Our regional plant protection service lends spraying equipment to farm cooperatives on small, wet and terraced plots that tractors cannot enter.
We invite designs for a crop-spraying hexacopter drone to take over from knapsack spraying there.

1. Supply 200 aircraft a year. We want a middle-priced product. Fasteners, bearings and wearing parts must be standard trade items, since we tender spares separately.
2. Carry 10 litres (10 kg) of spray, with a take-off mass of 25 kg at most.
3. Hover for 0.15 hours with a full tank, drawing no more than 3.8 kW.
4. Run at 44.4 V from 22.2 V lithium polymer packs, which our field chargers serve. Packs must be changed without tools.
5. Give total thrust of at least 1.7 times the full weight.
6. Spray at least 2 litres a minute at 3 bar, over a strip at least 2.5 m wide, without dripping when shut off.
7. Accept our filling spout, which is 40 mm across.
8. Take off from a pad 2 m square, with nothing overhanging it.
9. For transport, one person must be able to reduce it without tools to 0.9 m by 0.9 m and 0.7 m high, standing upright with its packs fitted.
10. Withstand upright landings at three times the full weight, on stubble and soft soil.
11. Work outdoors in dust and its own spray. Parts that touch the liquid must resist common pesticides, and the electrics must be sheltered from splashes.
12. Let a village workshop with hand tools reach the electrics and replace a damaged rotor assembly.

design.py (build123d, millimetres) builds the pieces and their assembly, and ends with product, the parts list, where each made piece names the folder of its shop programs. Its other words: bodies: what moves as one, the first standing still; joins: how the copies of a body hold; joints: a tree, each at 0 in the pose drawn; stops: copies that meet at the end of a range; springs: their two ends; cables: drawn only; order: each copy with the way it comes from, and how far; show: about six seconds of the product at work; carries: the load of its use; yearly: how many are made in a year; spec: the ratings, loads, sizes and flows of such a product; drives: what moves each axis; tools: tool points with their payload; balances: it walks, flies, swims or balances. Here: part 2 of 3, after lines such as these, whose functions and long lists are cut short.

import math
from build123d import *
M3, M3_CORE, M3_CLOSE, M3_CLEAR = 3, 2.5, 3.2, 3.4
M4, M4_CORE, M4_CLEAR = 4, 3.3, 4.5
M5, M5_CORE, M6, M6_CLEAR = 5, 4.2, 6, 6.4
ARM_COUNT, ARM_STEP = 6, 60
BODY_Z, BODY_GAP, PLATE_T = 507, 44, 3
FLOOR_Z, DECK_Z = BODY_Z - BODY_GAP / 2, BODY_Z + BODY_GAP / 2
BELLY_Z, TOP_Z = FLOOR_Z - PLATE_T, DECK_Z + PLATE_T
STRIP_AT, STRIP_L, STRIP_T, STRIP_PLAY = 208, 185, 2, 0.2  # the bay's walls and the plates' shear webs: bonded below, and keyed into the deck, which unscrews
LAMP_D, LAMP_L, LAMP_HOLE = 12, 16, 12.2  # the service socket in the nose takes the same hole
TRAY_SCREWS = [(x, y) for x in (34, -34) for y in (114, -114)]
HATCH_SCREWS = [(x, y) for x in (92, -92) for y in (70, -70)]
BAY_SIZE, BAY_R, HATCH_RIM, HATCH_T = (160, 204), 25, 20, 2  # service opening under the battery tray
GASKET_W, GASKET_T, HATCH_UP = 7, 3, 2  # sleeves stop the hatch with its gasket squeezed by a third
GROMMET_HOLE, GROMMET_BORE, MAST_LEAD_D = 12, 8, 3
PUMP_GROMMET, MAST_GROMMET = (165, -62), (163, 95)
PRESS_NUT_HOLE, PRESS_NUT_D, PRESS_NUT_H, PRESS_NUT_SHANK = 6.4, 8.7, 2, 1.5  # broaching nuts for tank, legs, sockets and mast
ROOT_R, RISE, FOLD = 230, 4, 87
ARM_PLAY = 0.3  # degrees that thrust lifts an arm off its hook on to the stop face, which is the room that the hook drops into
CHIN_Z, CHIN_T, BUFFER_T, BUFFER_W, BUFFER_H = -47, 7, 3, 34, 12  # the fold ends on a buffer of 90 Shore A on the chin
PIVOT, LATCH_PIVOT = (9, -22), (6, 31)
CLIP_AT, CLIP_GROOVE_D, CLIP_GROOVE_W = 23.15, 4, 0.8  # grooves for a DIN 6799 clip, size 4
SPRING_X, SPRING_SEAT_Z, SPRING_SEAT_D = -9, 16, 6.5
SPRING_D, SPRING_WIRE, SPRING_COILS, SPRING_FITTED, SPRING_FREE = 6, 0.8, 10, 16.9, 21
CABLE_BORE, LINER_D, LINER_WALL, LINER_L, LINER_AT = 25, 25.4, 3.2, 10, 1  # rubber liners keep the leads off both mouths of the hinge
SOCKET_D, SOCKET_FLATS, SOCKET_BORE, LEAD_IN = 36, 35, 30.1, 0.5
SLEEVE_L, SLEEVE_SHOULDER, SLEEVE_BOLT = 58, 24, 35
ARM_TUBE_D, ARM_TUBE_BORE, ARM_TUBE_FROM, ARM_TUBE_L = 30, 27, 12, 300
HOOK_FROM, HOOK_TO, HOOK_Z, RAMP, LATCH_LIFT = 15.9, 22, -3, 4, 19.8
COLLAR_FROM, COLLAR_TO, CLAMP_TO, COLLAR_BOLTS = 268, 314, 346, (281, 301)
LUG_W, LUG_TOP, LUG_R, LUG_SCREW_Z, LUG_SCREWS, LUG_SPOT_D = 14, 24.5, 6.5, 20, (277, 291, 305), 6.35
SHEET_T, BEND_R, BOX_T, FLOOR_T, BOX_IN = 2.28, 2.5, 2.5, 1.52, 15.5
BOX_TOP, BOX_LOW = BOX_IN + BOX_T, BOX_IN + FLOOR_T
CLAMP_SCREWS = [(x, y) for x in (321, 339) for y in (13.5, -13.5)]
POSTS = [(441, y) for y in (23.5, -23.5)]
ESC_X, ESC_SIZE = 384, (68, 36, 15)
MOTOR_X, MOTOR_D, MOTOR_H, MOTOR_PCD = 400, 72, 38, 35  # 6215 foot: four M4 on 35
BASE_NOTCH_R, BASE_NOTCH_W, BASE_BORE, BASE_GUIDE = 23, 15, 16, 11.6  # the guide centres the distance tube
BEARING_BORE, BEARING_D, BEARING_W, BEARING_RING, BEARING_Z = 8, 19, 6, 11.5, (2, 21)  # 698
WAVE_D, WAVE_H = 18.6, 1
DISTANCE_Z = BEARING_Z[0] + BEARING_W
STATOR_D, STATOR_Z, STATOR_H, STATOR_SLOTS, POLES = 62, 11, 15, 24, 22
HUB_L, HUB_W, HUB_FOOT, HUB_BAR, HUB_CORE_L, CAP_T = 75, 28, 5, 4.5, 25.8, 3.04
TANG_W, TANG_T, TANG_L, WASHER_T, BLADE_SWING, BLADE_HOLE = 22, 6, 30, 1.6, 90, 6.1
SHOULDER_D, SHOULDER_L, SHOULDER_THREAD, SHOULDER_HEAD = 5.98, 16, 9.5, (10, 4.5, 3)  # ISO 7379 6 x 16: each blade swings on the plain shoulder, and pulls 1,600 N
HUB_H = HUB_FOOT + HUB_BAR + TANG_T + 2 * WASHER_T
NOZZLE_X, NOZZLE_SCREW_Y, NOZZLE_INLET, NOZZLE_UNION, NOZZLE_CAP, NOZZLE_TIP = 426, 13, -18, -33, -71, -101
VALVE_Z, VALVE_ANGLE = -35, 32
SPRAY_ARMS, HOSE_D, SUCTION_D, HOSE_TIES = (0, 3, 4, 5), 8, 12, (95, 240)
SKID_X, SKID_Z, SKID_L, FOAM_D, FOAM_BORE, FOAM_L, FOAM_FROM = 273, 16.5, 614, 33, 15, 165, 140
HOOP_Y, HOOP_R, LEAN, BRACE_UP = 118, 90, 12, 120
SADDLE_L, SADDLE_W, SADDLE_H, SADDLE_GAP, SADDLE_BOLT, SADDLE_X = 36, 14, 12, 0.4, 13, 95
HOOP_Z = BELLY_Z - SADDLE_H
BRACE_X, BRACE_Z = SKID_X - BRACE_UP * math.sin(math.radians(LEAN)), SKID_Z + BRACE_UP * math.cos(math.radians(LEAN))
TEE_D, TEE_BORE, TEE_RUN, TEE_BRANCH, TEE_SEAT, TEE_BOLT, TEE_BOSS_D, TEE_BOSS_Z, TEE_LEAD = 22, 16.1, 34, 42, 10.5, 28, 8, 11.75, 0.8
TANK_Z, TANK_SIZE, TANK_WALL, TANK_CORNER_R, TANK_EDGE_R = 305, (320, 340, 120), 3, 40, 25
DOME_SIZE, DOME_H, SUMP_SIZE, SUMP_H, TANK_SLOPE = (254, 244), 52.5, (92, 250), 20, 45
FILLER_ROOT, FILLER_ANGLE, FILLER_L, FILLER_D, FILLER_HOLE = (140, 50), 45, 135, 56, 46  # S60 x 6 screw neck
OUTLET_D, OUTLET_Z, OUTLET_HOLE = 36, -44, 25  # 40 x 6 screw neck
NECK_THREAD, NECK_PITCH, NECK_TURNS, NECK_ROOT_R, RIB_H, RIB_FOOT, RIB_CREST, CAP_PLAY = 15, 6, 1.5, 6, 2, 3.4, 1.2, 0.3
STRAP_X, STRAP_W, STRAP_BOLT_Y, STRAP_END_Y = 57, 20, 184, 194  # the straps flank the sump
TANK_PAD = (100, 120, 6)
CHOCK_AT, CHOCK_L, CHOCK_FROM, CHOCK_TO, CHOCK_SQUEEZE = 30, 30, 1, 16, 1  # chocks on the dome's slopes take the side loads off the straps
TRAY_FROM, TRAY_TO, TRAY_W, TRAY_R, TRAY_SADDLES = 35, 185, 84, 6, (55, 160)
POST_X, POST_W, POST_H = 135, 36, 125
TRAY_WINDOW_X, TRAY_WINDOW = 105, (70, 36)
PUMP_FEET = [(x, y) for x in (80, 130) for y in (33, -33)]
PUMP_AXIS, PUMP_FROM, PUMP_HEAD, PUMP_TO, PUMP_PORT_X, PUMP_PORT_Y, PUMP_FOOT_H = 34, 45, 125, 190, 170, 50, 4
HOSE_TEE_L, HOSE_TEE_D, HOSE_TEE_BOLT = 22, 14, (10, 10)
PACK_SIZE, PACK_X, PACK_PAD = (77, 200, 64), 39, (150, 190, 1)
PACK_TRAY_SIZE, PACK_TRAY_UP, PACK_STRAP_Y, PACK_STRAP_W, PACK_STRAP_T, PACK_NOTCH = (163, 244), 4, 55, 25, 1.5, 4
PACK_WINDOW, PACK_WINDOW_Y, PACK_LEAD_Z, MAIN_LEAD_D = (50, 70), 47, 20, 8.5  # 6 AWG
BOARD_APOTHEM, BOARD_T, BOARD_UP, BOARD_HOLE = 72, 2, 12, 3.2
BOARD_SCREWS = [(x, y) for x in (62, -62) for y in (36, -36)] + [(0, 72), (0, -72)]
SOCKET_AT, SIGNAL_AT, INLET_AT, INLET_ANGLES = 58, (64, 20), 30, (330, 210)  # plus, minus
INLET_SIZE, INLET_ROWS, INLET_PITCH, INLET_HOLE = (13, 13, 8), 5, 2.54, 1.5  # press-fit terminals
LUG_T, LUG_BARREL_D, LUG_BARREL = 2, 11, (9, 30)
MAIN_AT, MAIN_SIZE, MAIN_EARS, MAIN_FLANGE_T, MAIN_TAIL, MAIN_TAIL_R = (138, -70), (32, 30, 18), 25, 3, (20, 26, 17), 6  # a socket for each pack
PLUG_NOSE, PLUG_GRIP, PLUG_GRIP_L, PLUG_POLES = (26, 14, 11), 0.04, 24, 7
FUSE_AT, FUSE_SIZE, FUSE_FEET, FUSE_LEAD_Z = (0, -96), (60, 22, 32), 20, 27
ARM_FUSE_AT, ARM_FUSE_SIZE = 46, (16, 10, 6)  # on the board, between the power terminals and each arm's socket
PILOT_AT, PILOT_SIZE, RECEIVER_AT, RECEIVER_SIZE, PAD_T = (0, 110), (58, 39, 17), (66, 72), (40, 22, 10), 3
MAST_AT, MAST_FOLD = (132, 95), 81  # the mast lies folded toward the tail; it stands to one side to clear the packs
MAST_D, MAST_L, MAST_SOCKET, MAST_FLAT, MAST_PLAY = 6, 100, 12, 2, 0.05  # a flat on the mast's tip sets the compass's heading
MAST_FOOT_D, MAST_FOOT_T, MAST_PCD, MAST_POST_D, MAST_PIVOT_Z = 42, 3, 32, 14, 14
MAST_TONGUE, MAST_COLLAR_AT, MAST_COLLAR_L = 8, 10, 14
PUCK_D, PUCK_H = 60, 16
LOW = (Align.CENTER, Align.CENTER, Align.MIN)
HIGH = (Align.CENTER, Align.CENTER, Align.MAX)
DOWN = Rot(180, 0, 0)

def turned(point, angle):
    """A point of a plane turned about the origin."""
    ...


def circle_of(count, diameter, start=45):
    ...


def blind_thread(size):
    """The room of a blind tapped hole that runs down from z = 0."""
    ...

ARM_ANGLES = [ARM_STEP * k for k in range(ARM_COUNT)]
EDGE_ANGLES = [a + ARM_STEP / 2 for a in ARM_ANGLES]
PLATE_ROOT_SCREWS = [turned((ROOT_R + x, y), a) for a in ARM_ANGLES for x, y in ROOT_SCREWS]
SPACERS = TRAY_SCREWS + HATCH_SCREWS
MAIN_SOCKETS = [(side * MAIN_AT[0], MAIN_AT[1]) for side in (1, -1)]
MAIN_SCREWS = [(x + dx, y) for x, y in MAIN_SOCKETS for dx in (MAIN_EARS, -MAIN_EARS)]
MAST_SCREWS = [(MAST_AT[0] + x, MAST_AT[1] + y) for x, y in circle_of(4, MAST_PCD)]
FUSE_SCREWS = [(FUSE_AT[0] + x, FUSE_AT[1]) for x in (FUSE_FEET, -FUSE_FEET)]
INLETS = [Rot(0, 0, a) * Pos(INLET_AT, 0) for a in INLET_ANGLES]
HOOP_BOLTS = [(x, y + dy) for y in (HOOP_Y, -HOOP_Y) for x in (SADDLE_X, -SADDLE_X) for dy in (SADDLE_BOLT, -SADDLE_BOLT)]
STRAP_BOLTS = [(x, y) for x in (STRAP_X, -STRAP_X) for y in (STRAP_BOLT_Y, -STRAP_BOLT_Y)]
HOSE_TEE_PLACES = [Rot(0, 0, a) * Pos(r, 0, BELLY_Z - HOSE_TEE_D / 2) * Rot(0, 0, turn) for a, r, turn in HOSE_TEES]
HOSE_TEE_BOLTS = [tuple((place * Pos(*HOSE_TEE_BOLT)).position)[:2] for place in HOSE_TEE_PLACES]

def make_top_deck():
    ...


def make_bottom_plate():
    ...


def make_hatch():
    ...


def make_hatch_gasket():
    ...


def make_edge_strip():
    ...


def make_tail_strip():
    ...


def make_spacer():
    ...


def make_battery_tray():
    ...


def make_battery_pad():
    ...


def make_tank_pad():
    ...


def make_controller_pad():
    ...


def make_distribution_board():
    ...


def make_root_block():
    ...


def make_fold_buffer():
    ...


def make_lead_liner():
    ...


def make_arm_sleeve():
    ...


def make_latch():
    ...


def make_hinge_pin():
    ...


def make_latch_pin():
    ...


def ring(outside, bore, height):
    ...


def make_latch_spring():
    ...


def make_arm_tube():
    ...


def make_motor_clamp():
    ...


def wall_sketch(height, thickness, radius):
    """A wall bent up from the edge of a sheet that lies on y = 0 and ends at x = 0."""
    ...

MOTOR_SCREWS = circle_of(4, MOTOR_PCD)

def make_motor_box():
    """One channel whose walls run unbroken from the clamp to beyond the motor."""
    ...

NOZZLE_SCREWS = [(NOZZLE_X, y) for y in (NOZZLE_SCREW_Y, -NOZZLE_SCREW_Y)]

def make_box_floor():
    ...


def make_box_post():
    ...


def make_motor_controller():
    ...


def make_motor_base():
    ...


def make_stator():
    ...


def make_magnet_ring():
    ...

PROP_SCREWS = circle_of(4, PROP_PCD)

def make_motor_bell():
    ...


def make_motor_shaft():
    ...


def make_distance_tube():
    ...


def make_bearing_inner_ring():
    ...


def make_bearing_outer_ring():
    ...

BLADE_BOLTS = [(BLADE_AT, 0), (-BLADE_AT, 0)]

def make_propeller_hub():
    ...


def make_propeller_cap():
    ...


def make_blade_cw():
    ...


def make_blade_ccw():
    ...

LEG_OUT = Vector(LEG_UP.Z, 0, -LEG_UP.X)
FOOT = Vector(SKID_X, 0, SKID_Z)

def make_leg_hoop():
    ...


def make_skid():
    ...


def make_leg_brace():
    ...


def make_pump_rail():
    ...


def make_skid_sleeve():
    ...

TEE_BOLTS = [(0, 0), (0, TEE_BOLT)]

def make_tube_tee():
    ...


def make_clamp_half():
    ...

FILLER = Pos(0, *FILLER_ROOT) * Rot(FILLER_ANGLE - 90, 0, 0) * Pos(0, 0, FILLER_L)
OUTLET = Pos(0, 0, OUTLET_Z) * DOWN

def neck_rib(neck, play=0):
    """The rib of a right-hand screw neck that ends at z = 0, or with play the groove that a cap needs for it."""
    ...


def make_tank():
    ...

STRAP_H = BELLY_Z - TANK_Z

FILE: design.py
def make_tank_strap():
    wall, t = TANK_SIZE[1] / 2, SHEET_T
    with BuildPart() as strap:
        with BuildSketch(Plane.YZ) as side:
            Polygon((0, -t), (wall + t, -t), (wall + t, STRAP_H - t), (STRAP_END_Y, STRAP_H - t), (STRAP_END_Y, STRAP_H), (wall, STRAP_H), (wall, 0), (0, 0), align=None)
            for corner, radius in (((wall, 0), TANK_EDGE_R), ((wall + t, -t), TANK_EDGE_R + t), ((wall + t, STRAP_H - t), BEND_R), ((wall, STRAP_H), BEND_R + t)):
                fillet(side.vertices().sort_by_distance((*corner, 0))[0], radius)
            mirror(about=Plane.YZ)
        extrude(amount=STRAP_W / 2, both=True)
        with Locations((0, STRAP_BOLT_Y), (0, -STRAP_BOLT_Y)):
            Hole(M4_CLEAR / 2)
    return strap.part


DOME_GAP = STRAP_H - TANK_SIZE[2] - DOME_H
CHOCK_SECTION = [(CHOCK_FROM, 0), *[(y, -DOME_GAP - CHOCK_SQUEEZE - y * math.tan(math.radians(TANK_SLOPE))) for y in (CHOCK_FROM, CHOCK_TO)], (CHOCK_TO, 0)]


def make_tank_chock():
    """A wedge under the bottom plate, measured outward from the dome's top edge."""
    with BuildPart() as chock:
        with BuildSketch(Plane.YZ):
            Polygon(*CHOCK_SECTION, align=None)
        extrude(amount=CHOCK_L / 2, both=True)
    return chock.part


def screw_cap(neck):
    """A ribbed cap whose floor lies on z = 0."""
    with BuildPart() as cap:
        with Locations((0, 0, -NECK_THREAD)):
            Cylinder(neck / 2 + 5, NECK_THREAD + 4, align=LOW)
            with PolarLocations(neck / 2 + 5, 12):
                Cylinder(1.2, NECK_THREAD + 4, align=LOW)
            Cylinder(neck / 2 + CAP_PLAY, NECK_THREAD, align=LOW, mode=Mode.SUBTRACT)
        add(neck_rib(neck, CAP_PLAY), mode=Mode.SUBTRACT)
    return cap.part


def make_filler_cap():
    with BuildPart() as cap:
        add(screw_cap(FILLER_D))
        Cylinder(7, 8, align=LOW)  # breather valve
    return cap.part


OUTLET_UNION = 22


def make_outlet_cap():
    with BuildPart() as cap:
        add(screw_cap(OUTLET_D))
        Cylinder(9, OUTLET_UNION, align=LOW)  # push-in union for the suction hose
        Cylinder(11, 30, align=HIGH)  # strainer
        with Locations((0, 0, OUTLET_UNION)):
            Hole(3.5, OUTLET_UNION + 26)
        with Locations(*[Pos(0, 0, -z) * Rot(90, turn, 0) for z, turn in ((8, 0), (15, 90), (22, 0))]):
            Cylinder(2.5, 22, mode=Mode.SUBTRACT)
    return cap.part


TRAY_BOLTS = [(x, y) for x in TRAY_SADDLES for y in (SADDLE_BOLT, -SADDLE_BOLT)]
POST_SCREW_Z = POST_H - 9


def tray_sketch():
    with BuildSketch() as plan:
        with Locations((TRAY_FROM, 0)):
            RectangleRounded(TRAY_TO - TRAY_FROM, TRAY_W, TRAY_R, align=(Align.MIN, Align.CENTER))
        with Locations((POST_X, 0)):
            Rectangle(POST_W, TRAY_W / 2 + 3, align=(Align.CENTER, Align.MIN))
        with Locations((TRAY_WINDOW_X, 0)):
            RectangleRounded(*TRAY_WINDOW, TRAY_R, mode=Mode.SUBTRACT)
        with Locations(*TRAY_BOLTS, *PUMP_FEET):
            Circle(M4_CLEAR / 2, mode=Mode.SUBTRACT)
    return plan.sketch


POST_Y = TRAY_W / 2 + 3


def make_pump_tray():
    with BuildPart() as tray:
        extrude(tray_sketch(), SHEET_T)
        extrude(Plane((POST_X, POST_Y, 0), x_dir=(0, 1, 0), z_dir=(1, 0, 0)) * wall_sketch(POST_H, SHEET_T, BEND_R), POST_W / 2, both=True)  # post for the pump's plug
        with Locations(Pos(POST_X, 0, POST_SCREW_Z) * Rot(90, 0, 0)):
            Hole(M3_CLEAR / 2)
    return tray.part


def pump_rotor_room(play):
    with BuildPart() as rotor:
        with Locations(Plane.YZ.offset(PUMP_FROM + 6 - play)):
            Cylinder(3 + play / 10, 88 + 2 * play, align=LOW)
            with Locations((0, 0, 12)):
                Cylinder(16 + play, 45 + 2 * play, align=LOW)  # magnet rotor
            with Locations((0, 0, 76)):
                Cylinder(9 + play, 8 + 2 * play, align=LOW)  # wobble bearing
    return rotor.part


def make_pump_rotor():
    return pump_rotor_room(0)


def make_pump():
    with BuildPart() as pump:
        with Locations(Plane.YZ.offset(PUMP_FROM)):
            Cylinder(26, PUMP_HEAD - PUMP_FROM, align=LOW)
        with Locations((PUMP_FROM + 6, 0, 27)):
            Box(66, 36, 12, align=(Align.MIN, Align.CENTER, Align.MAX))
        with BuildSketch(Plane.YZ.offset(PUMP_HEAD)):
            RectangleRounded(56, 56, 12)
        extrude(amount=22)
        with Locations((0, 0, -PUMP_AXIS)):
            with Locations((105, 0)):
                Box(64, 80, PUMP_FOOT_H, align=LOW)
                Box(40, 30, 14, align=LOW)
            with Locations(*PUMP_FEET):
                Hole(M4_CLEAR / 2, PUMP_FOOT_H + 1)
        with Locations(Plane.YZ.offset(PUMP_TO)):
            Box(30, 30, 24, align=LOW)  # pressure switch
        with Locations(Plane.YZ.offset(PUMP_HEAD)):
            with GridLocations(42, 42, 2, 2):
                Cylinder(2, PUMP_TO - PUMP_HEAD + 2, align=LOW)  # tie screws
            with Locations((0, 0, PUMP_TO - PUMP_HEAD)):
                Box(44, 44, 2, align=LOW)
        add(pump_rotor_room(0.5), mode=Mode.SUBTRACT)
        with Locations(Plane.YZ.offset(PUMP_FROM)):
            Hole(2, 8)  # breather
    return pump.part


def make_pump_head():
    with BuildPart() as head:
        with BuildSketch(Plane.YZ.offset(PUMP_HEAD + 22)):
            RectangleRounded(56, 56, 12)
            with GridLocations(42, 42, 2, 2):
                Circle(2, mode=Mode.SUBTRACT)
        extrude(amount=PUMP_TO - PUMP_HEAD - 22)
        with Locations(Pos(PUMP_PORT_X, 0, 0) * Rot(90, 0, 0)):
            Cylinder(9, 72)
            Cylinder(8, PUMP_PORT_Y, align=LOW)  # push-in unions: suction, then delivery
            Cylinder(6.5, PUMP_PORT_Y, align=HIGH)
            Hole(3.5)
    return head.part


def make_hose_tee():
    with BuildPart() as tee:
        Cylinder(HOSE_TEE_D / 2 - 0.2, 2 * HOSE_TEE_L, rotation=(0, 90, 0))
        Cylinder(HOSE_TEE_D / 2 - 0.4, HOSE_TEE_L, rotation=(-90, 0, 0), align=LOW)
        with Locations(HOSE_TEE_BOLT):
            Cylinder(5, HOSE_TEE_D)
            Hole(M3_CLEAR / 2)
        Cylinder(3, 2 * HOSE_TEE_L, rotation=(0, 90, 0), mode=Mode.SUBTRACT)
        Cylinder(2.9, HOSE_TEE_L, rotation=(-90, 0, 0), align=LOW, mode=Mode.SUBTRACT)
    return tee.part


def make_hose_tie():
    with BuildPart() as tie:
        with BuildSketch(Plane.YZ):
            for band, mode in ((1, Mode.ADD), (0, Mode.SUBTRACT)):
                tube, hose, apart = ARM_TUBE_D / 2 + band, HOSE_D / 2 + band, (ARM_TUBE_D + HOSE_D) / 2
                x, y = turned((1, 0), -math.degrees(math.asin((tube - hose) / apart)))
                with BuildLine():
                    ThreePointArc((tube * x, tube * y), (0, tube), (-tube * x, tube * y))
                    Line((-tube * x, tube * y), (-hose * x, hose * y - apart))
                    ThreePointArc((-hose * x, hose * y - apart), (0, -hose - apart), (hose * x, hose * y - apart))
                    Line((hose * x, hose * y - apart), (tube * x, tube * y))
                make_face(mode=mode)
        extrude(amount=2.4, both=True)
    return tie.part


UNION_THREAD, UNION_DEPTH = 9.7, 7  # G1/8


def make_nozzle_body():
    with BuildPart() as body:
        with BuildSketch():
            SlotOverall(2 * NOZZLE_SCREW_Y + 10, 14, rotation=90)
        extrude(amount=-7)
        Cylinder(6.8, -NOZZLE_INLET, align=HIGH)
        with Locations((0, 0, NOZZLE_INLET)):
            Cylinder(6.5, 38, rotation=(0, 90, 0))
            Cylinder(8.5, NOZZLE_INLET - NOZZLE_CAP - 8, align=HIGH)
        with Locations((0, 0, NOZZLE_CAP - 12)):
            Cylinder(9.5, 22, align=LOW)  # bayonet nose and its lugs
            with Locations((0, 0, 5)):
                Box(5, 22, 3, align=LOW)
        with Locations(Pos(0, 0, VALVE_Z) * Rot(0, -90 - VALVE_ANGLE, 0)):  # anti-drip valve and its ribbed nut
            Cylinder(8, 32, align=LOW)
            with Locations((0, 0, 24)):
                Cylinder(11, 32, align=LOW)
            with Locations((0, 0, 33)):
                Cylinder(14.5, 13, align=LOW)
                with PolarLocations(14.5, 8, 22.5):
                    Cylinder(1.3, 13, align=LOW)
        with Locations((0, NOZZLE_SCREW_Y), (0, -NOZZLE_SCREW_Y)):
            Hole(M3 / 2, 7)
        with Locations((0, 0, NOZZLE_INLET)):
            Cylinder(2.5, 19, rotation=(0, -90, 0), align=LOW, mode=Mode.SUBTRACT)
            with Locations(Plane.YZ.offset(-19)):
                Cylinder(UNION_THREAD / 2, UNION_DEPTH + 1, align=LOW, mode=Mode.SUBTRACT)
            with Locations((0, 0, 4)):
                Cylinder(3, -NOZZLE_TIP, align=HIGH, mode=Mode.SUBTRACT)
    return body.part


def make_nozzle_union():
    with BuildPart() as union:
        with BuildSketch(Plane.YZ.offset(-19)):
            RegularPolygon(6, 6, major_radius=False)
        extrude(amount=-8)
        with Locations(Plane.YZ.offset(-19)):
            Cylinder(UNION_THREAD / 2, UNION_DEPTH, align=LOW)
        with Locations(Plane.YZ.offset(NOZZLE_UNION)):
            Cylinder(5.5, 6, align=LOW)
            Hole(2.5)
    return union.part


def make_nozzle_cap():
    top, tip = NOZZLE_CAP, NOZZLE_TIP
    with BuildPart() as cap:
        with BuildSketch(Plane.XZ):
            Polygon((0, top), (0, tip), (4, tip), (5, tip + 4), (10, tip + 5), (12, tip + 14), (15, tip + 17), (15, top), align=None)
        revolve()
        with BuildSketch(Plane.YZ) as wings:
            with Locations((0, top - 3)):
                Trapezoid(42, 20, 75, rotation=180, align=(Align.CENTER, Align.MIN))
            fillet(wings.vertices(), 4)
        extrude(amount=2, both=True)
        with Locations((0, 0, top)):
            CounterBoreHole(0.6, 9.6, 12)
            Hole(3, top - tip - 3)
            Box(23, 5.4, 6, align=HIGH, mode=Mode.SUBTRACT)  # ways in for the lugs, and their race
            with Locations((0, 0, -4)):
                Cylinder(11.6, 3.2, align=HIGH, mode=Mode.SUBTRACT)
    return cap.part


# ---------------------------------------------------------------- electric units

def cased(size, radius):
    with BuildPart() as case:
        Box(*size, align=LOW)
        fillet(case.edges(), radius)
    return case.part


def make_battery():
    with BuildPart() as pack:
        add(cased(PACK_SIZE, 4))
        with Locations((0, -PACK_SIZE[1] / 2, 2 * PACK_LEAD_Z)):
            Box(20, 12, 6, mode=Mode.SUBTRACT)  # balance socket for the charger
    return pack.part


PACK_STACK = PLATE_T + PACK_PAD[2] + PACK_SIZE[2]


def make_battery_strap():
    width = 2 * PACK_X + PACK_SIZE[0]
    with BuildPart() as strap:
        with BuildSketch(Plane.XZ):
            with Locations((0, PACK_STACK / 2)):
                loop = Rectangle(width, PACK_STACK, mode=Mode.PRIVATE)
                add(offset(loop, PACK_STRAP_T, mode=Mode.PRIVATE).moved(Pos(0, -PACK_STACK / 2)))
                Rectangle(width, PACK_STACK, mode=Mode.SUBTRACT)
        extrude(amount=PACK_STRAP_W / 2, both=True)
    return strap.part


def make_flight_controller():
    return cased(PILOT_SIZE, 2)


def make_radio_receiver():
    return cased(RECEIVER_SIZE, 1)


def make_mast_foot():
    """The fixed half of the folding mount; the back of its slot stops the mast upright."""
    with BuildPart() as foot:
        Cylinder(MAST_FOOT_D / 2, MAST_FOOT_T, align=LOW)
        with Locations(*circle_of(4, MAST_PCD)):
            Hole(M4_CLEAR / 2)
        Cylinder(MAST_POST_D / 2, MAST_PIVOT_Z + MAST_D, align=LOW)
        with Locations((0, MAST_TONGUE / 2 + MAST_PLAY, MAST_PIVOT_Z)):
            Box(MAST_D + 2 * MAST_PLAY, MAST_POST_D, 2 * MAST_D, align=(Align.CENTER, Align.MAX, Align.CENTER), mode=Mode.SUBTRACT)
        with Locations(Pos(0, 0, MAST_PIVOT_Z) * Rot(0, 90, 0)):
            Hole(M3 / 2)
    return foot.part


def make_mast():
    """The moving half of the folding mount, upright on its pin."""
    with BuildPart() as mast:
        with BuildSketch(Plane.YZ):
            SlotCenterPoint((0, MAST_COLLAR_AT / 2), (0, 0), MAST_TONGUE)
        extrude(amount=MAST_D / 2, both=True)
        Cylinder((M3 - MAST_PLAY) / 2, MAST_POST_D, rotation=(0, 90, 0))
        with Locations((0, 0, MAST_COLLAR_AT)):
            Cylinder(MAST_POST_D / 2, MAST_COLLAR_L, align=LOW)  # lock collar
        with Locations((0, 0, MAST_L)):
            Cylinder(MAST_D / 2, MAST_L - MAST_COLLAR_AT - MAST_COLLAR_L, align=HIGH)
            with Locations((0, MAST_FLAT)):
                Box(2 * MAST_D, MAST_D, MAST_SOCKET, align=(Align.CENTER, Align.MIN, Align.MAX), mode=Mode.SUBTRACT)
    return mast.part


def make_satellite_receiver():
    with BuildPart() as puck:
        Cylinder(PUCK_D / 2, PUCK_H, align=LOW)
        fillet(puck.edges().sort_by(Axis.Z)[-1], 10)
        Cylinder(6, MAST_SOCKET, align=HIGH)
        with BuildSketch():
            Circle(MAST_D / 2 + MAST_PLAY)
            with Locations((0, MAST_FLAT + MAST_PLAY)):
                Rectangle(2 * MAST_D, MAST_D, align=(Align.CENTER, Align.MIN), mode=Mode.SUBTRACT)
        extrude(amount=-MAST_SOCKET, mode=Mode.SUBTRACT)
    return puck.part


def make_status_lamp():
    with BuildPart() as lamp:
        Cylinder(7.5, 4, align=LOW)
        fillet(lamp.edges().sort_by(Axis.Z)[-1], 3.5)
        Cylinder(LAMP_D / 2, LAMP_L, align=HIGH)
    return lamp.part


def make_service_socket():
    with BuildPart() as socket:
        Cylinder(9, 2, align=LOW)
        Cylinder(7.5, 10, align=LOW)  # screw cap
        chamfer(socket.edges().sort_by(Axis.Z)[-1], 1)
        Cylinder(LAMP_D / 2, LAMP_L, align=HIGH)
    return socket.part


def grommet(bore):
    with BuildPart() as part:
        with BuildSketch(Plane.XZ):
            r = GROMMET_HOLE / 2
            Polygon((bore / 2, -2), (r - 0.5, -2), (r + 0.7, -0.5), (r + 0.7, 0), (r, 0), (r, PLATE_T), (r + 2.5, PLATE_T), (r + 2, PLATE_T + 1.5), (bore / 2, PLATE_T + 1.5), align=None)
        revolve()
    return part.part


def make_grommet():
    return grommet(GROMMET_BORE)


def make_mast_grommet():
    return grommet(MAST_LEAD_D)


ARM_PLUG_SIZE, PUMP_PLUG_SIZE = (30, 15.5, 8.2), (20, 9, 26)


def plug_nose(grip=0):
    """What enters a pack's socket from -y, larger by grip; its two bevels key the poles."""
    width, length, height = PLUG_NOSE
    with BuildPart() as nose:
        with Locations((0, -MAIN_SIZE[1] / 2, MAIN_SIZE[2] / 2)):
            Box(width + grip, length, height + grip, align=(Align.CENTER, Align.MIN, Align.CENTER))
        chamfer(nose.edges().filter_by(Axis.Y).group_by(Axis.X)[0], 3)
    return nose.part


def make_main_socket():
    with BuildPart() as socket:
        add(cased(MAIN_SIZE, 1))
        with BuildSketch():
            SlotCenterToCenter(2 * MAIN_EARS, 12)
            with GridLocations(2 * MAIN_EARS, 0, 2, 1):
                Circle(M4_CLEAR / 2, mode=Mode.SUBTRACT)
        extrude(amount=MAIN_FLANGE_T)
        with BuildSketch():
            RectangleRounded(*MAIN_TAIL[:2], MAIN_TAIL_R)  # potted tail, which carries the leads through the deck
        extrude(amount=-MAIN_TAIL[2])
        add(plug_nose(), mode=Mode.SUBTRACT)
    return socket.part


def make_main_plug():
    width, length, height = MAIN_SIZE
    with BuildPart() as plug:
        with Locations((0, -(length + PLUG_GRIP_L) / 2, 1)):
            add(cased((width, PLUG_GRIP_L, height - 2), 2))
        add(plug_nose(PLUG_GRIP))
    return plug.part


def make_main_fuse():
    with BuildPart() as holder:
        add(cased(FUSE_SIZE, 2))
        with Locations(*[Pos(x, 0, 0) * DOWN for x in (FUSE_FEET, -FUSE_FEET)]):
            add(blind_thread(M3), mode=Mode.SUBTRACT)
    return holder.part


def make_arm_fuse():
    return cased(ARM_FUSE_SIZE, 0.5)


def make_power_terminal():
    with BuildPart() as terminal:
        Box(*INLET_SIZE, align=LOW)
        with Locations((0, 0, INLET_SIZE[2])):
            Hole(M6 / 2, INLET_SIZE[2] - 1)
        with GridLocations(INLET_PITCH, INLET_PITCH, INLET_ROWS, INLET_ROWS):
            Cylinder(INLET_HOLE / 2 + 0.02, 3.5, align=HIGH)
    return terminal.part


def make_cable_lug():
    start, end = LUG_BARREL
    with BuildPart() as lug:
        with BuildSketch():
            Circle(INLET_SIZE[0] / 2)
            Rectangle(start + LUG_T, LUG_BARREL_D - 2, align=(Align.MIN, Align.CENTER))
            Circle(M6_CLEAR / 2, mode=Mode.SUBTRACT)
        extrude(amount=LUG_T)
        with Locations(Pos(start, 0, LUG_BARREL_D / 2 - LEAD_IN) * Rot(0, 90, 0)):
            Cylinder(LUG_BARREL_D / 2, end - start, align=LOW)
    return lug.part


def make_arm_plug():
    length, width, height = ARM_PLUG_SIZE
    with BuildPart() as plug:
        Box(length, width, height, align=(Align.MIN, Align.CENTER, Align.MIN))
        chamfer(plug.edges().filter_by(Axis.X).group_by(Axis.Y)[0], 2.5)  # the key
    return plug.part


def make_pump_plug():
    width, depth, height = PUMP_PLUG_SIZE
    with BuildPart() as plug:
        Box(width, depth, height, align=(Align.CENTER, Align.MAX, Align.CENTER))
        chamfer(plug.edges().filter_by(Axis.Z).group_by(Axis.Y)[0], 2)
        with Locations(Rot(-90, 0, 0)):
            Hole(M3 / 2, 7.5)
    return plug.part


# ---------------------------------------------------------------- standard parts

BUTTON_HEADS = {M3: (5.7, 1.65, 2), M4: (7.6, 2.2, 2.5), M5: (9.5, 2.75, 3), M6: (10.5, 3.3, 4)}  # ISO 7380: head, height, key
CAP_HEADS = {M3: (5.5, 3, 2.5), M4: (7, 4, 3)}  # ISO 4762
LOCK_NUTS = {M3: (5.5, 2.4, 4), M4: (7, 3.2, 5), M5: (8, 4.7, 6.2)}  # ISO 10511: flats, hexagon, height


def screw(size, length, heads=BUTTON_HEADS):
    head, height, key = heads[size]
    with BuildPart() as part:
        with BuildSketch(Plane.XZ):
            crown = [(head / 2, 0.15 * height), (0.4 * head, 0.62 * height), (0.24 * head, height)] if heads is BUTTON_HEADS else [(head / 2, height - 0.3), (head / 2 - 0.3, height)]
            Polygon((0, -length), (0.38 * size, -length), (size / 2, 0.12 * size - length), (size / 2, 0), (head / 2, 0), *crown, (0, height), align=None)
        revolve()
        with BuildSketch(Plane.XY.offset(height)):
            RegularPolygon(key / 2, 6, major_radius=False)
        extrude(amount=-0.55 * height, mode=Mode.SUBTRACT)
    return part.part


def make_blade_bolt():
    head, height, key = SHOULDER_HEAD
    with BuildPart() as bolt:
        Cylinder(head / 2, height, align=LOW)
        Cylinder(SHOULDER_D / 2, SHOULDER_L, align=HIGH)
        Cylinder(M5 / 2, SHOULDER_L + SHOULDER_THREAD, align=HIGH)
        chamfer(bolt.edges().group_by(Axis.Z)[0] + bolt.edges().group_by(Axis.Z)[-1], LEAD_IN)
        with BuildSketch(Plane.XY.offset(height)):
            RegularPolygon(key / 2, 6, major_radius=False)
        extrude(amount=-0.55 * height, mode=Mode.SUBTRACT)
    return bolt.part


def lock_nut(size):
    flats, hexagon, height = LOCK_NUTS[size]
    with BuildPart() as nut:
        with BuildSketch():
            RegularPolygon(flats / 2, 6, major_radius=False)
        extrude(amount=hexagon)
        Cylinder(0.46 * flats, height, align=LOW)
        Hole(size / 2)
    return nut.part


def make_press_nut():
    with BuildPart() as nut:
        Cylinder(PRESS_NUT_D / 2, PRESS_NUT_H, align=LOW)
        Cylinder(PRESS_NUT_HOLE / 2 + 0.02, PRESS_NUT_SHANK, align=HIGH)  # its knurl, which cuts into the laminate
        Hole(M4 / 2)
    return nut.part


def make_e_clip():
    with BuildPart() as clip:
        with BuildSketch():
            Circle(4.5)
            Circle(CLIP_GROOVE_D / 2, mode=Mode.SUBTRACT)
            Rectangle(5, 3.4, align=(Align.MIN, Align.CENTER), mode=Mode.SUBTRACT)
        extrude(amount=0.7)
    return clip.part


def tapped_hexagon(flats, size, height):
    with BuildPart() as hexagon:
        with BuildSketch():
            RegularPolygon(flats / 2, 6, major_radius=False)
            Circle(size / 2, mode=Mode.SUBTRACT)
        extrude(amount=height)
    return hexagon.part


def make_board_standoff():
    return tapped_hexagon(5.5, M3, BOARD_UP)


def make_socket_nut():
    return tapped_hexagon(18, LAMP_D, 6)


# ---------------------------------------------------------------- where everything stands

FOLDED = 3
HERE = Location()
ROOTS = [Rot(0, 0, a) * Pos(ROOT_R, 0, BODY_Z) for a in ARM_ANGLES]
HINGES = [root * Pos(PIVOT[0], 0, PIVOT[1]) for root in ROOTS]
ARMS = [hinge * Rot(0, FOLD * (k == FOLDED), 0) * Pos(-PIVOT[0], 0, -PIVOT[1]) * Rot(0, -RISE, 0) for k, hinge in enumerate(HINGES)]
LATCHES = [root * Pos(LATCH_PIVOT[0], 0, LATCH_PIVOT[1]) * Rot(0, -RISE, 0) for root in ROOTS]
PINS = [root * Pos(x, 0, z) * Rot(90, 0, 0) for root in ROOTS for x, z in (PIVOT, LATCH_PIVOT)]
BUFFERS = [root * Pos(BUFFER_T / 2, 0, CHIN_Z + BUFFER_H / 2) * Rot(0, 0, 90) for root in ROOTS]
LINERS = [place for root, arm in zip(ROOTS, ARMS) for place in (root * Pos(-LINER_AT - LINER_L, 0, 0), arm * Pos(LINER_AT, 0, 0))]
MOTORS = [arm * Pos(MOTOR_X, 0, BOX_TOP) for arm in ARMS]
PARKED = [-60, 60, 0, 0, 60, 0]  # each hub's turn from lying across its arm
ROTORS = [motor * Rot(0, 0, 90 + turn) for motor, turn in zip(MOTORS, PARKED)]
HUBS = [rotor * Pos(0, 0, MOTOR_H) for rotor in ROTORS]
TANG_Z = HUB_FOOT + HUB_BAR + WASHER_T + TANG_T / 2
BLADES = [[hub * Pos(x, y, TANG_Z) * Rot(0, 0, BLADE_SWING if k == FOLDED else 180 * i) for i, (x, y) in enumerate(BLADE_BOLTS)] for k, hub in enumerate(HUBS)]
NOZZLES = [ARMS[k] * Pos(NOZZLE_X, 0, -BOX_LOW) for k in SPRAY_ARMS]
CROSS_BOLTS = [arm * Pos(x, -SOCKET_FLATS / 2, 0) * Rot(90, 0, 0) for arm in ARMS for x in (SLEEVE_BOLT, *COLLAR_BOLTS)]
STRIPS = [Rot(0, 0, a) * Plane.YZ.offset(STRIP_AT - STRIP_T / 2).location * Pos(0, BODY_Z) for a in EDGE_ANGLES]
TAIL, NOSE = STRIPS.pop(EDGE_ANGLES.index(270)), STRIPS.pop(EDGE_ANGLES.index(90))

SIDES = [Rot(0, 0, 0), Rot(0, 0, 180)]
SKIDS = [side * Plane(FOOT, x_dir=(0, 1, 0), z_dir=LEG_OUT).location for side in SIDES]
BRACES = [skid * Pos(0, BRACE_UP, 0) for skid in SKIDS]
TEES = [*[skid * Pos(s * HOOP_Y, 0, 0) for skid in SKIDS for s in (1, -1)],
        *[brace * Pos(s * HOOP_Y, 0, 0) * Rot(0, 0, 90 * s) for brace in BRACES for s in (1, -1)],
        *[side * Plane((BRACE_X, 0, BRACE_Z), x_dir=(0, -1, 0), z_dir=(0, 0, -1)).location for side in SIDES]]
GEAR_BOLTS = [tee * Pos(x, y, TEE_BOSS_Z) for tee in TEES for x, y in TEE_BOLTS]
SADDLES = [Pos(x, y, HOOP_Z) for y in (HOOP_Y, -HOOP_Y) for x in (SADDLE_X, -SADDLE_X)] + [Pos(x, 0, BRACE_Z) for x in TRAY_SADDLES]
TRAY_Z = BRACE_Z + SADDLE_H
PUMP = Pos(0, 0, TRAY_Z + SHEET_T + PUMP_AXIS)
PUMP_PLUG = Pos(POST_X, POST_Y + BEND_R, TRAY_Z + POST_SCREW_Z)
TANK = Pos(0, 0, TANK_Z)
CHOCKS = [Rot(0, 0, 90 * k) * Pos(x, DOME_SIZE[1 - k % 2] / 2 - DOME_H / math.tan(math.radians(TANK_SLOPE)), BELLY_Z) for k in range(4) for x in (CHOCK_AT, -CHOCK_AT)]

BOARD_Z = FLOOR_Z + BOARD_UP
BOARD_TOP = BOARD_Z + BOARD_T
ARM_PLUGS = [Rot(0, 0, a) * Pos(SOCKET_AT, 0, BOARD_TOP) for a in ARM_ANGLES]
ARM_FUSES = [Rot(0, 0, a) * Pos(ARM_FUSE_AT, 0, BOARD_TOP) for a in ARM_ANGLES]
LUGS = [inlet * Pos(0, 0, BOARD_TOP + INLET_SIZE[2]) for inlet in INLETS]
HATCH_Z = TOP_Z + HATCH_UP
PACK_TRAY_Z = HATCH_Z + HATCH_T + PACK_TRAY_UP
PACK_Z = PACK_TRAY_Z + PLATE_T + PACK_PAD[2]
MAST = Pos(*MAST_AT, TOP_Z + MAST_PIVOT_Z) * Rot(MAST_FOLD, 0, 0)
MAINS = [Pos(x, y, TOP_Z) for x, y in MAIN_SOCKETS]
MAIN_FUSE = Pos(*FUSE_AT, FLOOR_Z)

# Screws and nuts: the head, or the nut's seat, lies on z = 0 of each place
BOX_SCREWS = [arm * Pos(x, y) * side for arm in ARMS for side in (Pos(0, 0, BOX_TOP), Pos(0, 0, -BOX_LOW) * DOWN) for x, y in CLAMP_SCREWS + POSTS]
ROOT_SCREW_PLACES = [Pos(x, y) * side for side in (Pos(0, 0, BELLY_Z) * DOWN, Pos(0, 0, TOP_Z)) for x, y in PLATE_ROOT_SCREWS]
PRESS_NUTS = [Pos(x, y, FLOOR_Z) for x, y in HOOP_BOLTS + STRAP_BOLTS] + [Pos(x, y, DECK_Z) * DOWN for x, y in MAIN_SCREWS + MAST_SCREWS]
BOARD_SCREW_PLACES = [Pos(x, y) * side for side in (Pos(0, 0, BELLY_Z) * DOWN, Pos(0, 0, BOARD_TOP)) for x, y in BOARD_SCREWS]

if __name__ == "__main__":
    root_block, sleeve, latch, pin, clip, spring = make_root_block(), make_arm_sleeve(), make_latch(), make_hinge_pin(), make_e_clip(), make_latch_spring()
    arm_tube, motor_clamp, motor_box, box_floor, box_post, controller = make_arm_tube(), make_motor_clamp(), make_motor_box(), make_box_floor(), make_box_post(), make_motor_controller()
    base, stator, magnets, bell, shaft = make_motor_base(), make_stator(), make_magnet_ring(), make_motor_bell(), make_motor_shaft()
    inner_ring, outer_ring, hub, hub_cap, blade_cw, blade_ccw = make_bearing_inner_ring(), make_bearing_outer_ring(), make_propeller_hub(), make_propeller_cap(), make_blade_cw(), make_blade_ccw()
    nozzle_body, nozzle_union, nozzle_cap, hose_tee, hose_tie = make_nozzle_body(), make_nozzle_union(), make_nozzle_cap(), make_hose_tee(), make_hose_tie()
    hoop, skid, brace, foam, tee, clamp_half, tank_strap = make_leg_hoop(), make_skid(), make_leg_brace(), make_skid_sleeve(), make_tube_tee(), make_clamp_half(), make_tank_strap()
    strip, end_strip, spacer, standoff, arm_plug, battery, battery_strap = make_edge_strip(), make_tail_strip(), make_spacer(), make_board_standoff(), make_arm_plug(), make_battery(), make_battery_strap()
    m3x8, m3x12, m3x20, m3x25, m3x30, m3x40, m3_nut = screw(M3, 8), screw(M3, 12), screw(M3, 20), screw(M3, 25), screw(M3, 30), screw(M3, 40, CAP_HEADS), lock_nut(M3)
    m4x10, m4x16, m4x30, m4x35, m4_nut, m5x8, m5_nut, m6x8 = screw(M4, 10), screw(M4, 16), screw(M4, 30), screw(M4, 35), lock_nut(M4), screw(M5, 8), lock_nut(M5), screw(M6, 8)
    m3x14, blade_washer, shaft_washer, tray_spacer = screw(M3, 14, CAP_HEADS), ring(12, M6_CLEAR, WASHER_T), ring(10, 5.3, 1), ring(8, 3.2, PACK_TRAY_UP)

    distance_tube, wave_washer, blade_bolt, press_nut, hatch_sleeve = make_distance_tube(), ring(WAVE_D, BASE_BORE, WAVE_H), make_blade_bolt(), make_press_nut(), ring(8, 3.2, HATCH_UP)
    latch_pin, buffer, liner, chock, arm_fuse = make_latch_pin(), make_fold_buffer(), make_lead_liner(), make_tank_chock(), make_arm_fuse()
    main_socket, main_plug, terminal, lug = make_main_socket(), make_main_plug(), make_power_terminal(), make_cable_lug()

    assembly = Compound(children=[
        Pos(0, 0, BELLY_Z) * make_bottom_plate(),  # Bottom plate-1
        Pos(0, 0, DECK_Z) * make_top_deck(),  # Top deck-1
        *[place * strip for place in STRIPS],  # Edge strip
        TAIL * end_strip,  # Tail strip-1
        TAIL * Pos(0, 0, STRIP_T) * make_status_lamp(),  # Status lamp-1
        NOSE * end_strip,  # Nose strip-1
        NOSE * Pos(0, 0, STRIP_T) * make_service_socket(),  # Service socket-1
        NOSE * DOWN * make_socket_nut(),  # Socket nut-1
        *[Pos(x, y, FLOOR_Z) * spacer for x, y in SPACERS],  # Spacer
        *[Pos(x, y, BELLY_Z) * DOWN * m3x8 for x, y in SPACERS],  # Spacer screw with thread lock
        *[root * root_block for root in ROOTS],  # Root block
        *[place * m4x10 for place in ROOT_SCREW_PLACES],  # Root screw with thread lock
        *[place * latch for place in LATCHES],  # Latch
        *[root * Pos(SPRING_X, 0, SPRING_SEAT_Z) * spring for root in ROOTS],  # Latch spring
        *[place * buffer for place in BUFFERS],  # Fold buffer
        *[place * liner for place in LINERS],  # Lead liner
        *[place * pin for place in PINS[0::2]],  # Hinge pin
        *[place * latch_pin for place in PINS[1::2]],  # Latch pin
        *[place * side * Pos(0, 0, CLIP_AT + 0.05) * clip for place in PINS for side in (HERE, DOWN)],  # Pin clip
        *[arm * sleeve for arm in ARMS],  # Arm sleeve
        *[arm * arm_tube for arm in ARMS],  # Arm tube
        *[arm * motor_clamp for arm in ARMS],  # Motor clamp
        *[arm * Pos(x, -LUG_W / 2, LUG_SCREW_Z) * Rot(90, 0, 0) * m3x14 for arm in ARMS for x in LUG_SCREWS],  # Collar screw with thread lock
        *[place * m3x40 for place in CROSS_BOLTS],  # Cross bolt
        *[place * Pos(0, 0, -SOCKET_FLATS) * DOWN * m3_nut for place in CROSS_BOLTS],  # Cross bolt nut
        *[arm * motor_box for arm in ARMS],  # Motor box
        *[arm * Pos(0, 0, -BOX_LOW) * box_floor for arm in ARMS],  # Box floor
        *[arm * Pos(x, y, -BOX_IN) * box_post for arm in ARMS for x, y in POSTS],  # Box post
        *[place * m3x8 for place in BOX_SCREWS],  # Box screw with thread lock
        *[arm * Pos(ESC_X, 0, -BOX_IN) * controller for arm in ARMS],  # Motor controller
        *[motor * base for motor in MOTORS],  # Motor base
        *[motor * Pos(x, y, -BOX_T) * DOWN * m4x10 for motor in MOTORS for x, y in MOTOR_SCREWS],  # Motor screw with thread lock
        *[motor * stator for motor in MOTORS],  # Motor stator
        *[motor * Pos(0, 0, z) * outer_ring for motor in MOTORS for z in BEARING_Z],  # Bearing outer ring
        *[motor * Pos(0, 0, z) * inner_ring for motor in MOTORS for z in BEARING_Z],  # Bearing inner ring
        *[motor * Pos(0, 0, DISTANCE_Z) * distance_tube for motor in MOTORS],  # Distance tube
        *[motor * Pos(0, 0, BEARING_Z[1] - WAVE_H) * wave_washer for motor in MOTORS],  # Wave washer
        *[motor * magnets for motor in MOTORS],  # Motor magnet ring
        *[rotor * bell for rotor in ROTORS],  # Motor bell
        *[motor * shaft for motor in MOTORS],  # Motor shaft
        *[motor * Pos(0, 0, BEARING_Z[0]) * DOWN * shaft_washer for motor in MOTORS],  # Shaft washer
        *[motor * Pos(0, 0, BEARING_Z[0] - 1) * DOWN * m5x8 for motor in MOTORS],  # Shaft screw with thread lock
        *[place * hub for place in HUBS],  # Propeller hub
        *[place * Pos(0, 0, HUB_H) * hub_cap for place in HUBS],  # Propeller cap
        *[place * Pos(x, y, HUB_H + CAP_T) * m3x30 for place in HUBS for x, y in PROP_SCREWS],  # Propeller screw with thread lock
        *[place * blade_cw for pair in BLADES[0::2] for place in pair],  # Propeller blade CW
        *[place * blade_ccw for pair in BLADES[1::2] for place in pair],  # Propeller blade CCW
        *[place * Pos(x, y, z) * blade_washer for place in HUBS for z in (HUB_FOOT + HUB_BAR, HUB_H - WASHER_T) for x, y in BLADE_BOLTS],  # Blade washer
        *[place * Pos(x, y, HUB_FOOT) * DOWN * blade_bolt for place in HUBS for x, y in BLADE_BOLTS],  # Blade bolt
        *[place * Pos(x, y, HUB_H + CAP_T) * m5_nut for place in HUBS for x, y in BLADE_BOLTS],  # Blade nut
        *[place * nozzle_body for place in NOZZLES],  # Nozzle body
        *[place * Pos(0, 0, NOZZLE_INLET) * nozzle_union for place in NOZZLES],  # Nozzle union
        *[place * nozzle_cap for place in NOZZLES],  # Nozzle cap
        *[ARMS[k] * Pos(x, y, -BOX_IN) * m3x8 for k in SPRAY_ARMS for x, y in NOZZLE_SCREWS],  # Nozzle screw
        *[ARMS[k] * Pos(x, 0, 0) * hose_tie for k in SPRAY_ARMS for x in HOSE_TIES],  # Hose tie
        *[Pos(0, y, 0) * hoop for y in (HOOP_Y, -HOOP_Y)],  # Leg hoop
        *[place * skid for place in SKIDS],  # Skid
        *[place * side * Pos(FOAM_FROM, 0, 0) * foam for place in SKIDS for side in SIDES],  # Skid sleeve
        *[place * brace for place in BRACES],  # Leg brace
        Pos(0, 0, BRACE_Z) * make_pump_rail(),  # Pump rail-1
        *[place * tee for place in TEES],  # Tube tee
        *[place * m3x30 for place in GEAR_BOLTS],  # Tee bolt
        *[place * Pos(0, 0, -2 * TEE_BOSS_Z) * DOWN * m3_nut for place in GEAR_BOLTS],  # Tee nut
        *[place * side * clamp_half for side in (HERE, DOWN) for place in SADDLES],  # Clamp half
        *[place * press_nut for place in PRESS_NUTS],  # Press nut
        *[Pos(x, y, HOOP_Z - SADDLE_H) * DOWN * m4x30 for x, y in HOOP_BOLTS],  # Leg screw with thread lock
        *[Pos(x, y, TRAY_Z + SHEET_T) * m4x35 for x, y in TRAY_BOLTS],  # Clamp bolt
        *[Pos(x, y, BRACE_Z - SADDLE_H) * DOWN * m4_nut for x, y in TRAY_BOLTS],  # Clamp nut
        TANK * make_tank(),  # Tank-1
        TANK * FILLER * make_filler_cap(),  # Filler cap-1
        TANK * OUTLET * make_outlet_cap(),  # Outlet cap-1
        *[TANK * Pos(x, 0, 0) * tank_strap for x in (STRAP_X, -STRAP_X)],  # Tank strap
        *[Pos(x, y, BELLY_Z - SHEET_T) * DOWN * m4x10 for x, y in STRAP_BOLTS],  # Strap screw with thread lock
        Pos(0, 0, BELLY_Z - TANK_PAD[2]) * make_tank_pad(),  # Tank pad-1
        *[place * chock for place in CHOCKS],  # Tank chock
        Pos(0, 0, TRAY_Z) * make_pump_tray(),  # Pump tray-1
        PUMP * make_pump(),  # Pump motor-1
        PUMP * make_pump_head(),  # Pump head-1
        PUMP * make_pump_rotor(),  # Pump rotor-1
        *[Pos(x, y, TRAY_Z) * DOWN * m4x16 for x, y in PUMP_FEET],  # Pump bolt
        *[Pos(x, y, TRAY_Z + SHEET_T + PUMP_FOOT_H) * m4_nut for x, y in PUMP_FEET],  # Pump nut
        PUMP_PLUG * make_pump_plug(),  # Pump plug-1
        PUMP_PLUG * Pos(0, SHEET_T, 0) * Rot(-90, 0, 0) * m3x8,  # Plug screw-1
        *[place * hose_tee for place in HOSE_TEE_PLACES],  # Hose tee
        *[Pos(x, y, FLOOR_Z) * m3x25 for x, y in HOSE_TEE_BOLTS],  # Hose tee bolt
        *[Pos(x, y, BELLY_Z - HOSE_TEE_D) * DOWN * m3_nut for x, y in HOSE_TEE_BOLTS],  # Hose tee nut
        Pos(0, 0, BOARD_Z) * make_distribution_board(),  # Distribution board-1
        *[Pos(x, y, FLOOR_Z) * standoff for x, y in BOARD_SCREWS],  # Board standoff
        *[place * m3x8 for place in BOARD_SCREW_PLACES],  # Board screw with thread lock
        *[place * arm_plug for place in ARM_PLUGS],  # Arm plug
        *[place * arm_fuse for place in ARM_FUSES],  # Arm fuse
        *[inlet * Pos(0, 0, BOARD_TOP) * terminal for inlet in INLETS],  # Power terminal
        *[place * lug for place in LUGS],  # Cable lug
        *[place * Pos(0, 0, LUG_T) * m6x8 for place in LUGS],  # Terminal screw with thread lock
        Pos(*PILOT_AT, FLOOR_Z) * make_controller_pad(),  # Controller pad-1
        Pos(*PILOT_AT, FLOOR_Z + PAD_T) * make_flight_controller(),  # Flight controller-1
        Pos(*RECEIVER_AT, FLOOR_Z) * make_radio_receiver(),  # Radio receiver-1
        Pos(*PUMP_GROMMET, BELLY_Z) * make_grommet(),  # Grommet-1
        Pos(*MAST_GROMMET, DECK_Z) * make_mast_grommet(),  # Mast grommet-1
        Pos(*MAST_AT, TOP_Z) * make_mast_foot(),  # Mast foot-1
        *[Pos(x, y, TOP_Z + MAST_FOOT_T) * m4x10 for x, y in MAST_SCREWS],  # Mast screw with thread lock
        MAST * make_mast(),  # Mast-1
        MAST * Pos(0, 0, MAST_L) * make_satellite_receiver(),  # Satellite receiver-1
        Pos(0, 0, HATCH_Z) * make_hatch(),  # Hatch-1
        Pos(0, 0, HATCH_Z - GASKET_T) * make_hatch_gasket(),  # Hatch gasket-1
        *[Pos(x, y, TOP_Z) * hatch_sleeve for x, y in SPACERS],  # Hatch sleeve
        *[Pos(x, y, HATCH_Z + HATCH_T) * m3x12 for x, y in HATCH_SCREWS],  # Hatch screw with thread lock
        *[Pos(x, y, HATCH_Z + HATCH_T) * tray_spacer for x, y in TRAY_SCREWS],  # Tray spacer
        Pos(0, 0, PACK_TRAY_Z) * make_battery_tray(),  # Battery tray-1
        *[Pos(x, y, PACK_TRAY_Z + PLATE_T) * m3x20 for x, y in TRAY_SCREWS],  # Tray screw with thread lock
        Pos(0, 0, PACK_TRAY_Z + PLATE_T) * make_battery_pad(),  # Battery pad-1
        *[Pos(x, 0, PACK_Z) * battery for x in (PACK_X, -PACK_X)],  # Battery
        *[Pos(0, y, PACK_TRAY_Z) * battery_strap for y in (PACK_STRAP_Y, -PACK_STRAP_Y)],  # Battery strap
        *[place * main_socket for place in MAINS],  # Main socket
        *[Pos(x, y, TOP_Z + MAIN_FLANGE_T) * m4x10 for x, y in MAIN_SCREWS],  # Socket screw with thread lock
        *[place * main_plug for place in MAINS],  # Main plug
        MAIN_FUSE * make_main_fuse(),  # Main fuse-1
        *[Pos(x, y, BELLY_Z) * DOWN * m3x8 for x, y in FUSE_SCREWS],  # Fuse screw with thread lock
    ])


# ---------------------------------------------------------------- the product

def at(place, x=0, y=0, z=0):
    return [round(v, 3) for v in (place * Pos(x, y, z)).position]


def way(place, x=0, y=0, z=0):
    return [round(v, 5) for v in ((place * Pos(x, y, z)).position - place.position).normalized()]


def run(name, first, last=None):
    return [f"{name}-{n}" for n in range(first, (last or first) + 1)]


def share(name, k, count=1):
    """The copies of a piece that belong to the k-th arm, nozzle or tee."""
    return run(name, k * count + 1, (k + 1) * count)


def blades_of(k):
    return share("Propeller blade CCW" if k % 2 else "Propeller blade CW", k // 2, 2)


def nozzle_of(k):
    return [f"Nozzle {part}-{SPRAY_ARMS.index(k) + 1}" for part in ("body", "union", "cap")] if k in SPRAY_ARMS else []


ARM_PIECES = {"Arm sleeve": 1, "Arm tube": 1, "Motor clamp": 1, "Collar screw with thread lock": 3, "Cross bolt": 3, "Cross bolt nut": 3, "Motor box": 1, "Box floor": 1, "Box post": 2,
              "Box screw with thread lock": 12, "Motor controller": 1, "Motor base": 1, "Motor screw with thread lock": 4, "Motor stator": 1, "Bearing outer ring": 2, "Wave washer": 1}
ROTOR_PIECES = {"Motor bell": 1, "Motor magnet ring": 1, "Motor shaft": 1, "Bearing inner ring": 2, "Distance tube": 1, "Shaft washer": 1, "Shaft screw with thread lock": 1, "Propeller hub": 1, "Propeller cap": 1,
                "Propeller screw with thread lock": 4, "Blade washer": 4, "Blade bolt": 2, "Blade nut": 2}

bodies, joints, stops, springs, drives, joins = {"frame": ["Bottom plate-1"], "pump shaft": ["Pump rotor-1"], "mast": ["Mast-1", "Satellite receiver-1"]}, [], [], [], [], []
for k in range(ARM_COUNT):
    n, folded = k + 1, k == FOLDED
    root_liner, arm_liner = share("Lead liner", k, 2)
    bodies[f"arm {n}"] = [copy for name, count in ARM_PIECES.items() for copy in share(name, k, count)] + [arm_liner]
    if k in SPRAY_ARMS:
        bodies[f"arm {n}"] += nozzle_of(k) + share("Nozzle screw", SPRAY_ARMS.index(k), 2) + share("Hose tie", SPRAY_ARMS.index(k), 2)
    bodies[f"latch {n}"] = [f"Latch-{n}"]
    bodies[f"rotor {n}"] = [copy for name, count in ROTOR_PIECES.items() for copy in share(name, k, count)]
    opened = {"after": {f"latch {n}": LATCH_LIFT, f"fold {n}": -FOLD}} if folded else {}
    stowed = {} if folded else {f"rotor {n}": -PARKED[k] if k % 2 else PARKED[k], f"blade {n}a": BLADE_SWING, f"blade {n}b": BLADE_SWING}
    fold_range = [-FOLD - ARM_PLAY, 0] if folded else [-ARM_PLAY, FOLD]  # the latch holds an arm only when open; folded it hangs by its weight
    joints += [
        {"name": f"latch {n}", "type": "hinge", "on": "frame", "moves": f"latch {n}", "at": at(LATCHES[k]), "axis": way(ROOTS[k], y=-1), "range": [0, LATCH_LIFT]},
        {"name": f"fold {n}", "type": "hinge", "on": "frame", "moves": f"arm {n}", "at": at(HINGES[k]), "axis": way(ROOTS[k], y=1), "range": fold_range,
         "after": {f"latch {n}": LATCH_LIFT, **stowed}, "holds_by": [f"Latch-{n}", f"Arm sleeve-{n}"]},
        {"name": f"rotor {n}", "type": "hinge", "on": f"arm {n}", "moves": f"rotor {n}", "at": at(MOTORS[k], z=STATOR_Z), "axis": way(MOTORS[k], z=1 if k % 2 else -1), **opened},
    ]
    stops += [{"joint": f"fold {n}", "at": end, "between": [f"Arm sleeve-{n}", f"{stop}-{n}"]} for end, stop in zip(fold_range, ("Root block", "Fold buffer"))]
    stops += [{"joint": f"latch {n}", "at": end, "between": [f"Latch-{n}", f"Root block-{n}"]} for end in (0, LATCH_LIFT)]
    for i, (letter, copy) in enumerate(zip("ab", blades_of(k))):
        name, swing = f"blade {n}{letter}", [-2 * BLADE_SWING, 0] if folded else [-BLADE_SWING, BLADE_SWING]
        bodies[name] = [copy]
        joints.append({"name": name, "type": "hinge", "on": f"rotor {n}", "moves": name, "at": at(BLADES[k][i]), "axis": way(HUBS[k], z=1 - 2 * i), "range": swing,
                       "holds_by": [share("Blade washer", k, 4)[i], copy], **opened})
        stops += [{"joint": name, "at": end, "between": [copy, f"Propeller hub-{n}"]} for end in swing]
    springs.append({"copy": f"Latch spring-{n}", "from": ["frame", at(ROOTS[k], SPRING_X, 0, SPRING_SEAT_Z)], "to": [f"latch {n}", at(ROOTS[k], SPRING_X, 0, SPRING_SEAT_Z + SPRING_FITTED)]})
    drives.append({"joint": f"rotor {n}", "by": [f"Motor stator-{n}", f"Motor magnet ring-{n}"], "rated": 1.3, "peak": 2.6, "speed": 33000, "brake": False})
    joins += [[f"Arm tube-{n}", f"Arm sleeve-{n}", "glue"], [f"Motor clamp-{n}", f"Arm tube-{n}", "clamp"], [f"Motor controller-{n}", f"Box floor-{n}", "glue"],
              [f"Motor stator-{n}", f"Motor base-{n}", "glue"], [f"Motor magnet ring-{n}", f"Motor bell-{n}", "glue"], [f"Motor shaft-{n}", f"Motor bell-{n}", "press"],
              [f"Arm plug-{n}", "Distribution board-1", "solder"], [f"Arm fuse-{n}", "Distribution board-1", "solder"], [share("Bearing outer ring", k, 2)[0], f"Motor base-{n}", "press"],
              [f"Fold buffer-{n}", f"Root block-{n}", "glue"], [root_liner, f"Root block-{n}", "press"], [arm_liner, f"Arm sleeve-{n}", "press"]]
    joins += [[copy, f"{pin}-{n}", "snap"] for i, pin in enumerate(("Hinge pin", "Latch pin")) for copy in share("Pin clip", 2 * k + i, 2)]
joints.append({"name": "mast", "type": "hinge", "on": "frame", "moves": "mast", "at": at(MAST), "axis": [-1, 0, 0], "range": [0, MAST_FOLD], "holds_by": ["Mast foot-1", "Mast-1"]})
stops += [{"joint": "mast", "at": 0, "between": ["Satellite receiver-1", "Top deck-1"]}, {"joint": "mast", "at": MAST_FOLD, "between": ["Mast-1", "Mast foot-1"]}]
joints.append({"name": "pump", "type": "hinge", "on": "frame", "moves": "pump shaft", "at": at(PUMP, PUMP_HEAD), "axis": [1, 0, 0]})
drives.append({"joint": "pump", "by": ["Pump motor-1", "Pump rotor-1"], "rated": 0.12, "peak": 0.2, "speed": 18000, "brake": False})
joins += [[f"Nozzle cap-{i + 1}", f"Nozzle body-{i + 1}", "snap"] for i in range(len(SPRAY_ARMS))]  # a bayonet that its gasket holds in a detent
joins += [[tie, f"Arm tube-{k + 1}", "tie"] for i, k in enumerate(SPRAY_ARMS) for tie in share("Hose tie", i, 2)]
joins += [[f"Skid sleeve-{i + 1}", f"Skid-{i // 2 + 1}", "press"] for i in range(4)]
joins += [[strap, pack, "tie"] for strap in run("Battery strap", 1, 2) for pack in (*run("Battery", 1, 2), "Battery tray-1")]  # closed by hook and loop
joins += [["Grommet-1", "Bottom plate-1", "snap"], ["Mast grommet-1", "Top deck-1", "snap"]]
joins += [[nut, "Bottom plate-1", "press"] for nut in run("Press nut", 1, 12)] + [[nut, "Top deck-1", "press"] for nut in run("Press nut", 13, 20)]
ALL_STRIPS = [*run("Edge strip", 1, 4), "Tail strip-1", "Nose strip-1"]
joins += [[strip, "Bottom plate-1", "glue"] for strip in ALL_STRIPS]
joins += [[sleeve, "Hatch-1", "glue"] for sleeve in run("Hatch sleeve", 1, 8)] + [[chock, "Bottom plate-1", "glue"] for chock in run("Tank chock", 1, 8)]
joins += [[f"Power terminal-{n}", "Distribution board-1", "press"] for n in (1, 2)]
joins += [[f"Main plug-{n}", f"Main socket-{n}", "press"] for n in (1, 2)]  # pushed in by hand and held by its sprung contacts
joins += [["Status lamp-1", "Tail strip-1", "glue"], ["Satellite receiver-1", "Mast-1", "glue"]]
joins += [[*pair, "glue"] for pair in (  # self-adhesive pads and double-sided tape
    ("Tank pad-1", "Bottom plate-1"), ("Controller pad-1", "Bottom plate-1"), ("Flight controller-1", "Controller pad-1"), ("Radio receiver-1", "Bottom plate-1"),
    ("Battery pad-1", "Battery tray-1"), ("Hatch gasket-1", "Hatch-1"))]


def put(copies, place=HERE, travel=0, **along):
    """One step of assembly: the copies come in along an axis of place."""
    step = {"put": [copies] if isinstance(copies, str) else copies}
    return {**step, "from": way(place, **along), "travel": travel} if along else step


def motor_steps(k):
    n, motor = k + 1, MOTORS[k]
    bearings = list(zip(share("Bearing outer ring", k, 2), share("Bearing inner ring", k, 2)))
    rotor = [put(f"Motor bell-{n}"), put(f"Motor shaft-{n}", motor, 40, z=1), put(f"Motor magnet ring-{n}", motor, 35, z=-1)]  # then balanced as one
    return [put(f"Motor base-{n}"), put([*bearings[0]], motor, 12, z=-1), put(f"Distance tube-{n}", motor, 25, z=1), put(f"Wave washer-{n}", motor, 12, z=1),
            put([*bearings[1]], motor, 12, z=1), put(f"Motor stator-{n}", motor, 25, z=1),
            {"group": f"bell {n}", "steps": rotor}, put(f"@bell {n}", motor, 35, z=1), put(f"Shaft washer-{n}", motor, 8, z=-1), put(f"Shaft screw with thread lock-{n}", motor, 12, z=-1)]
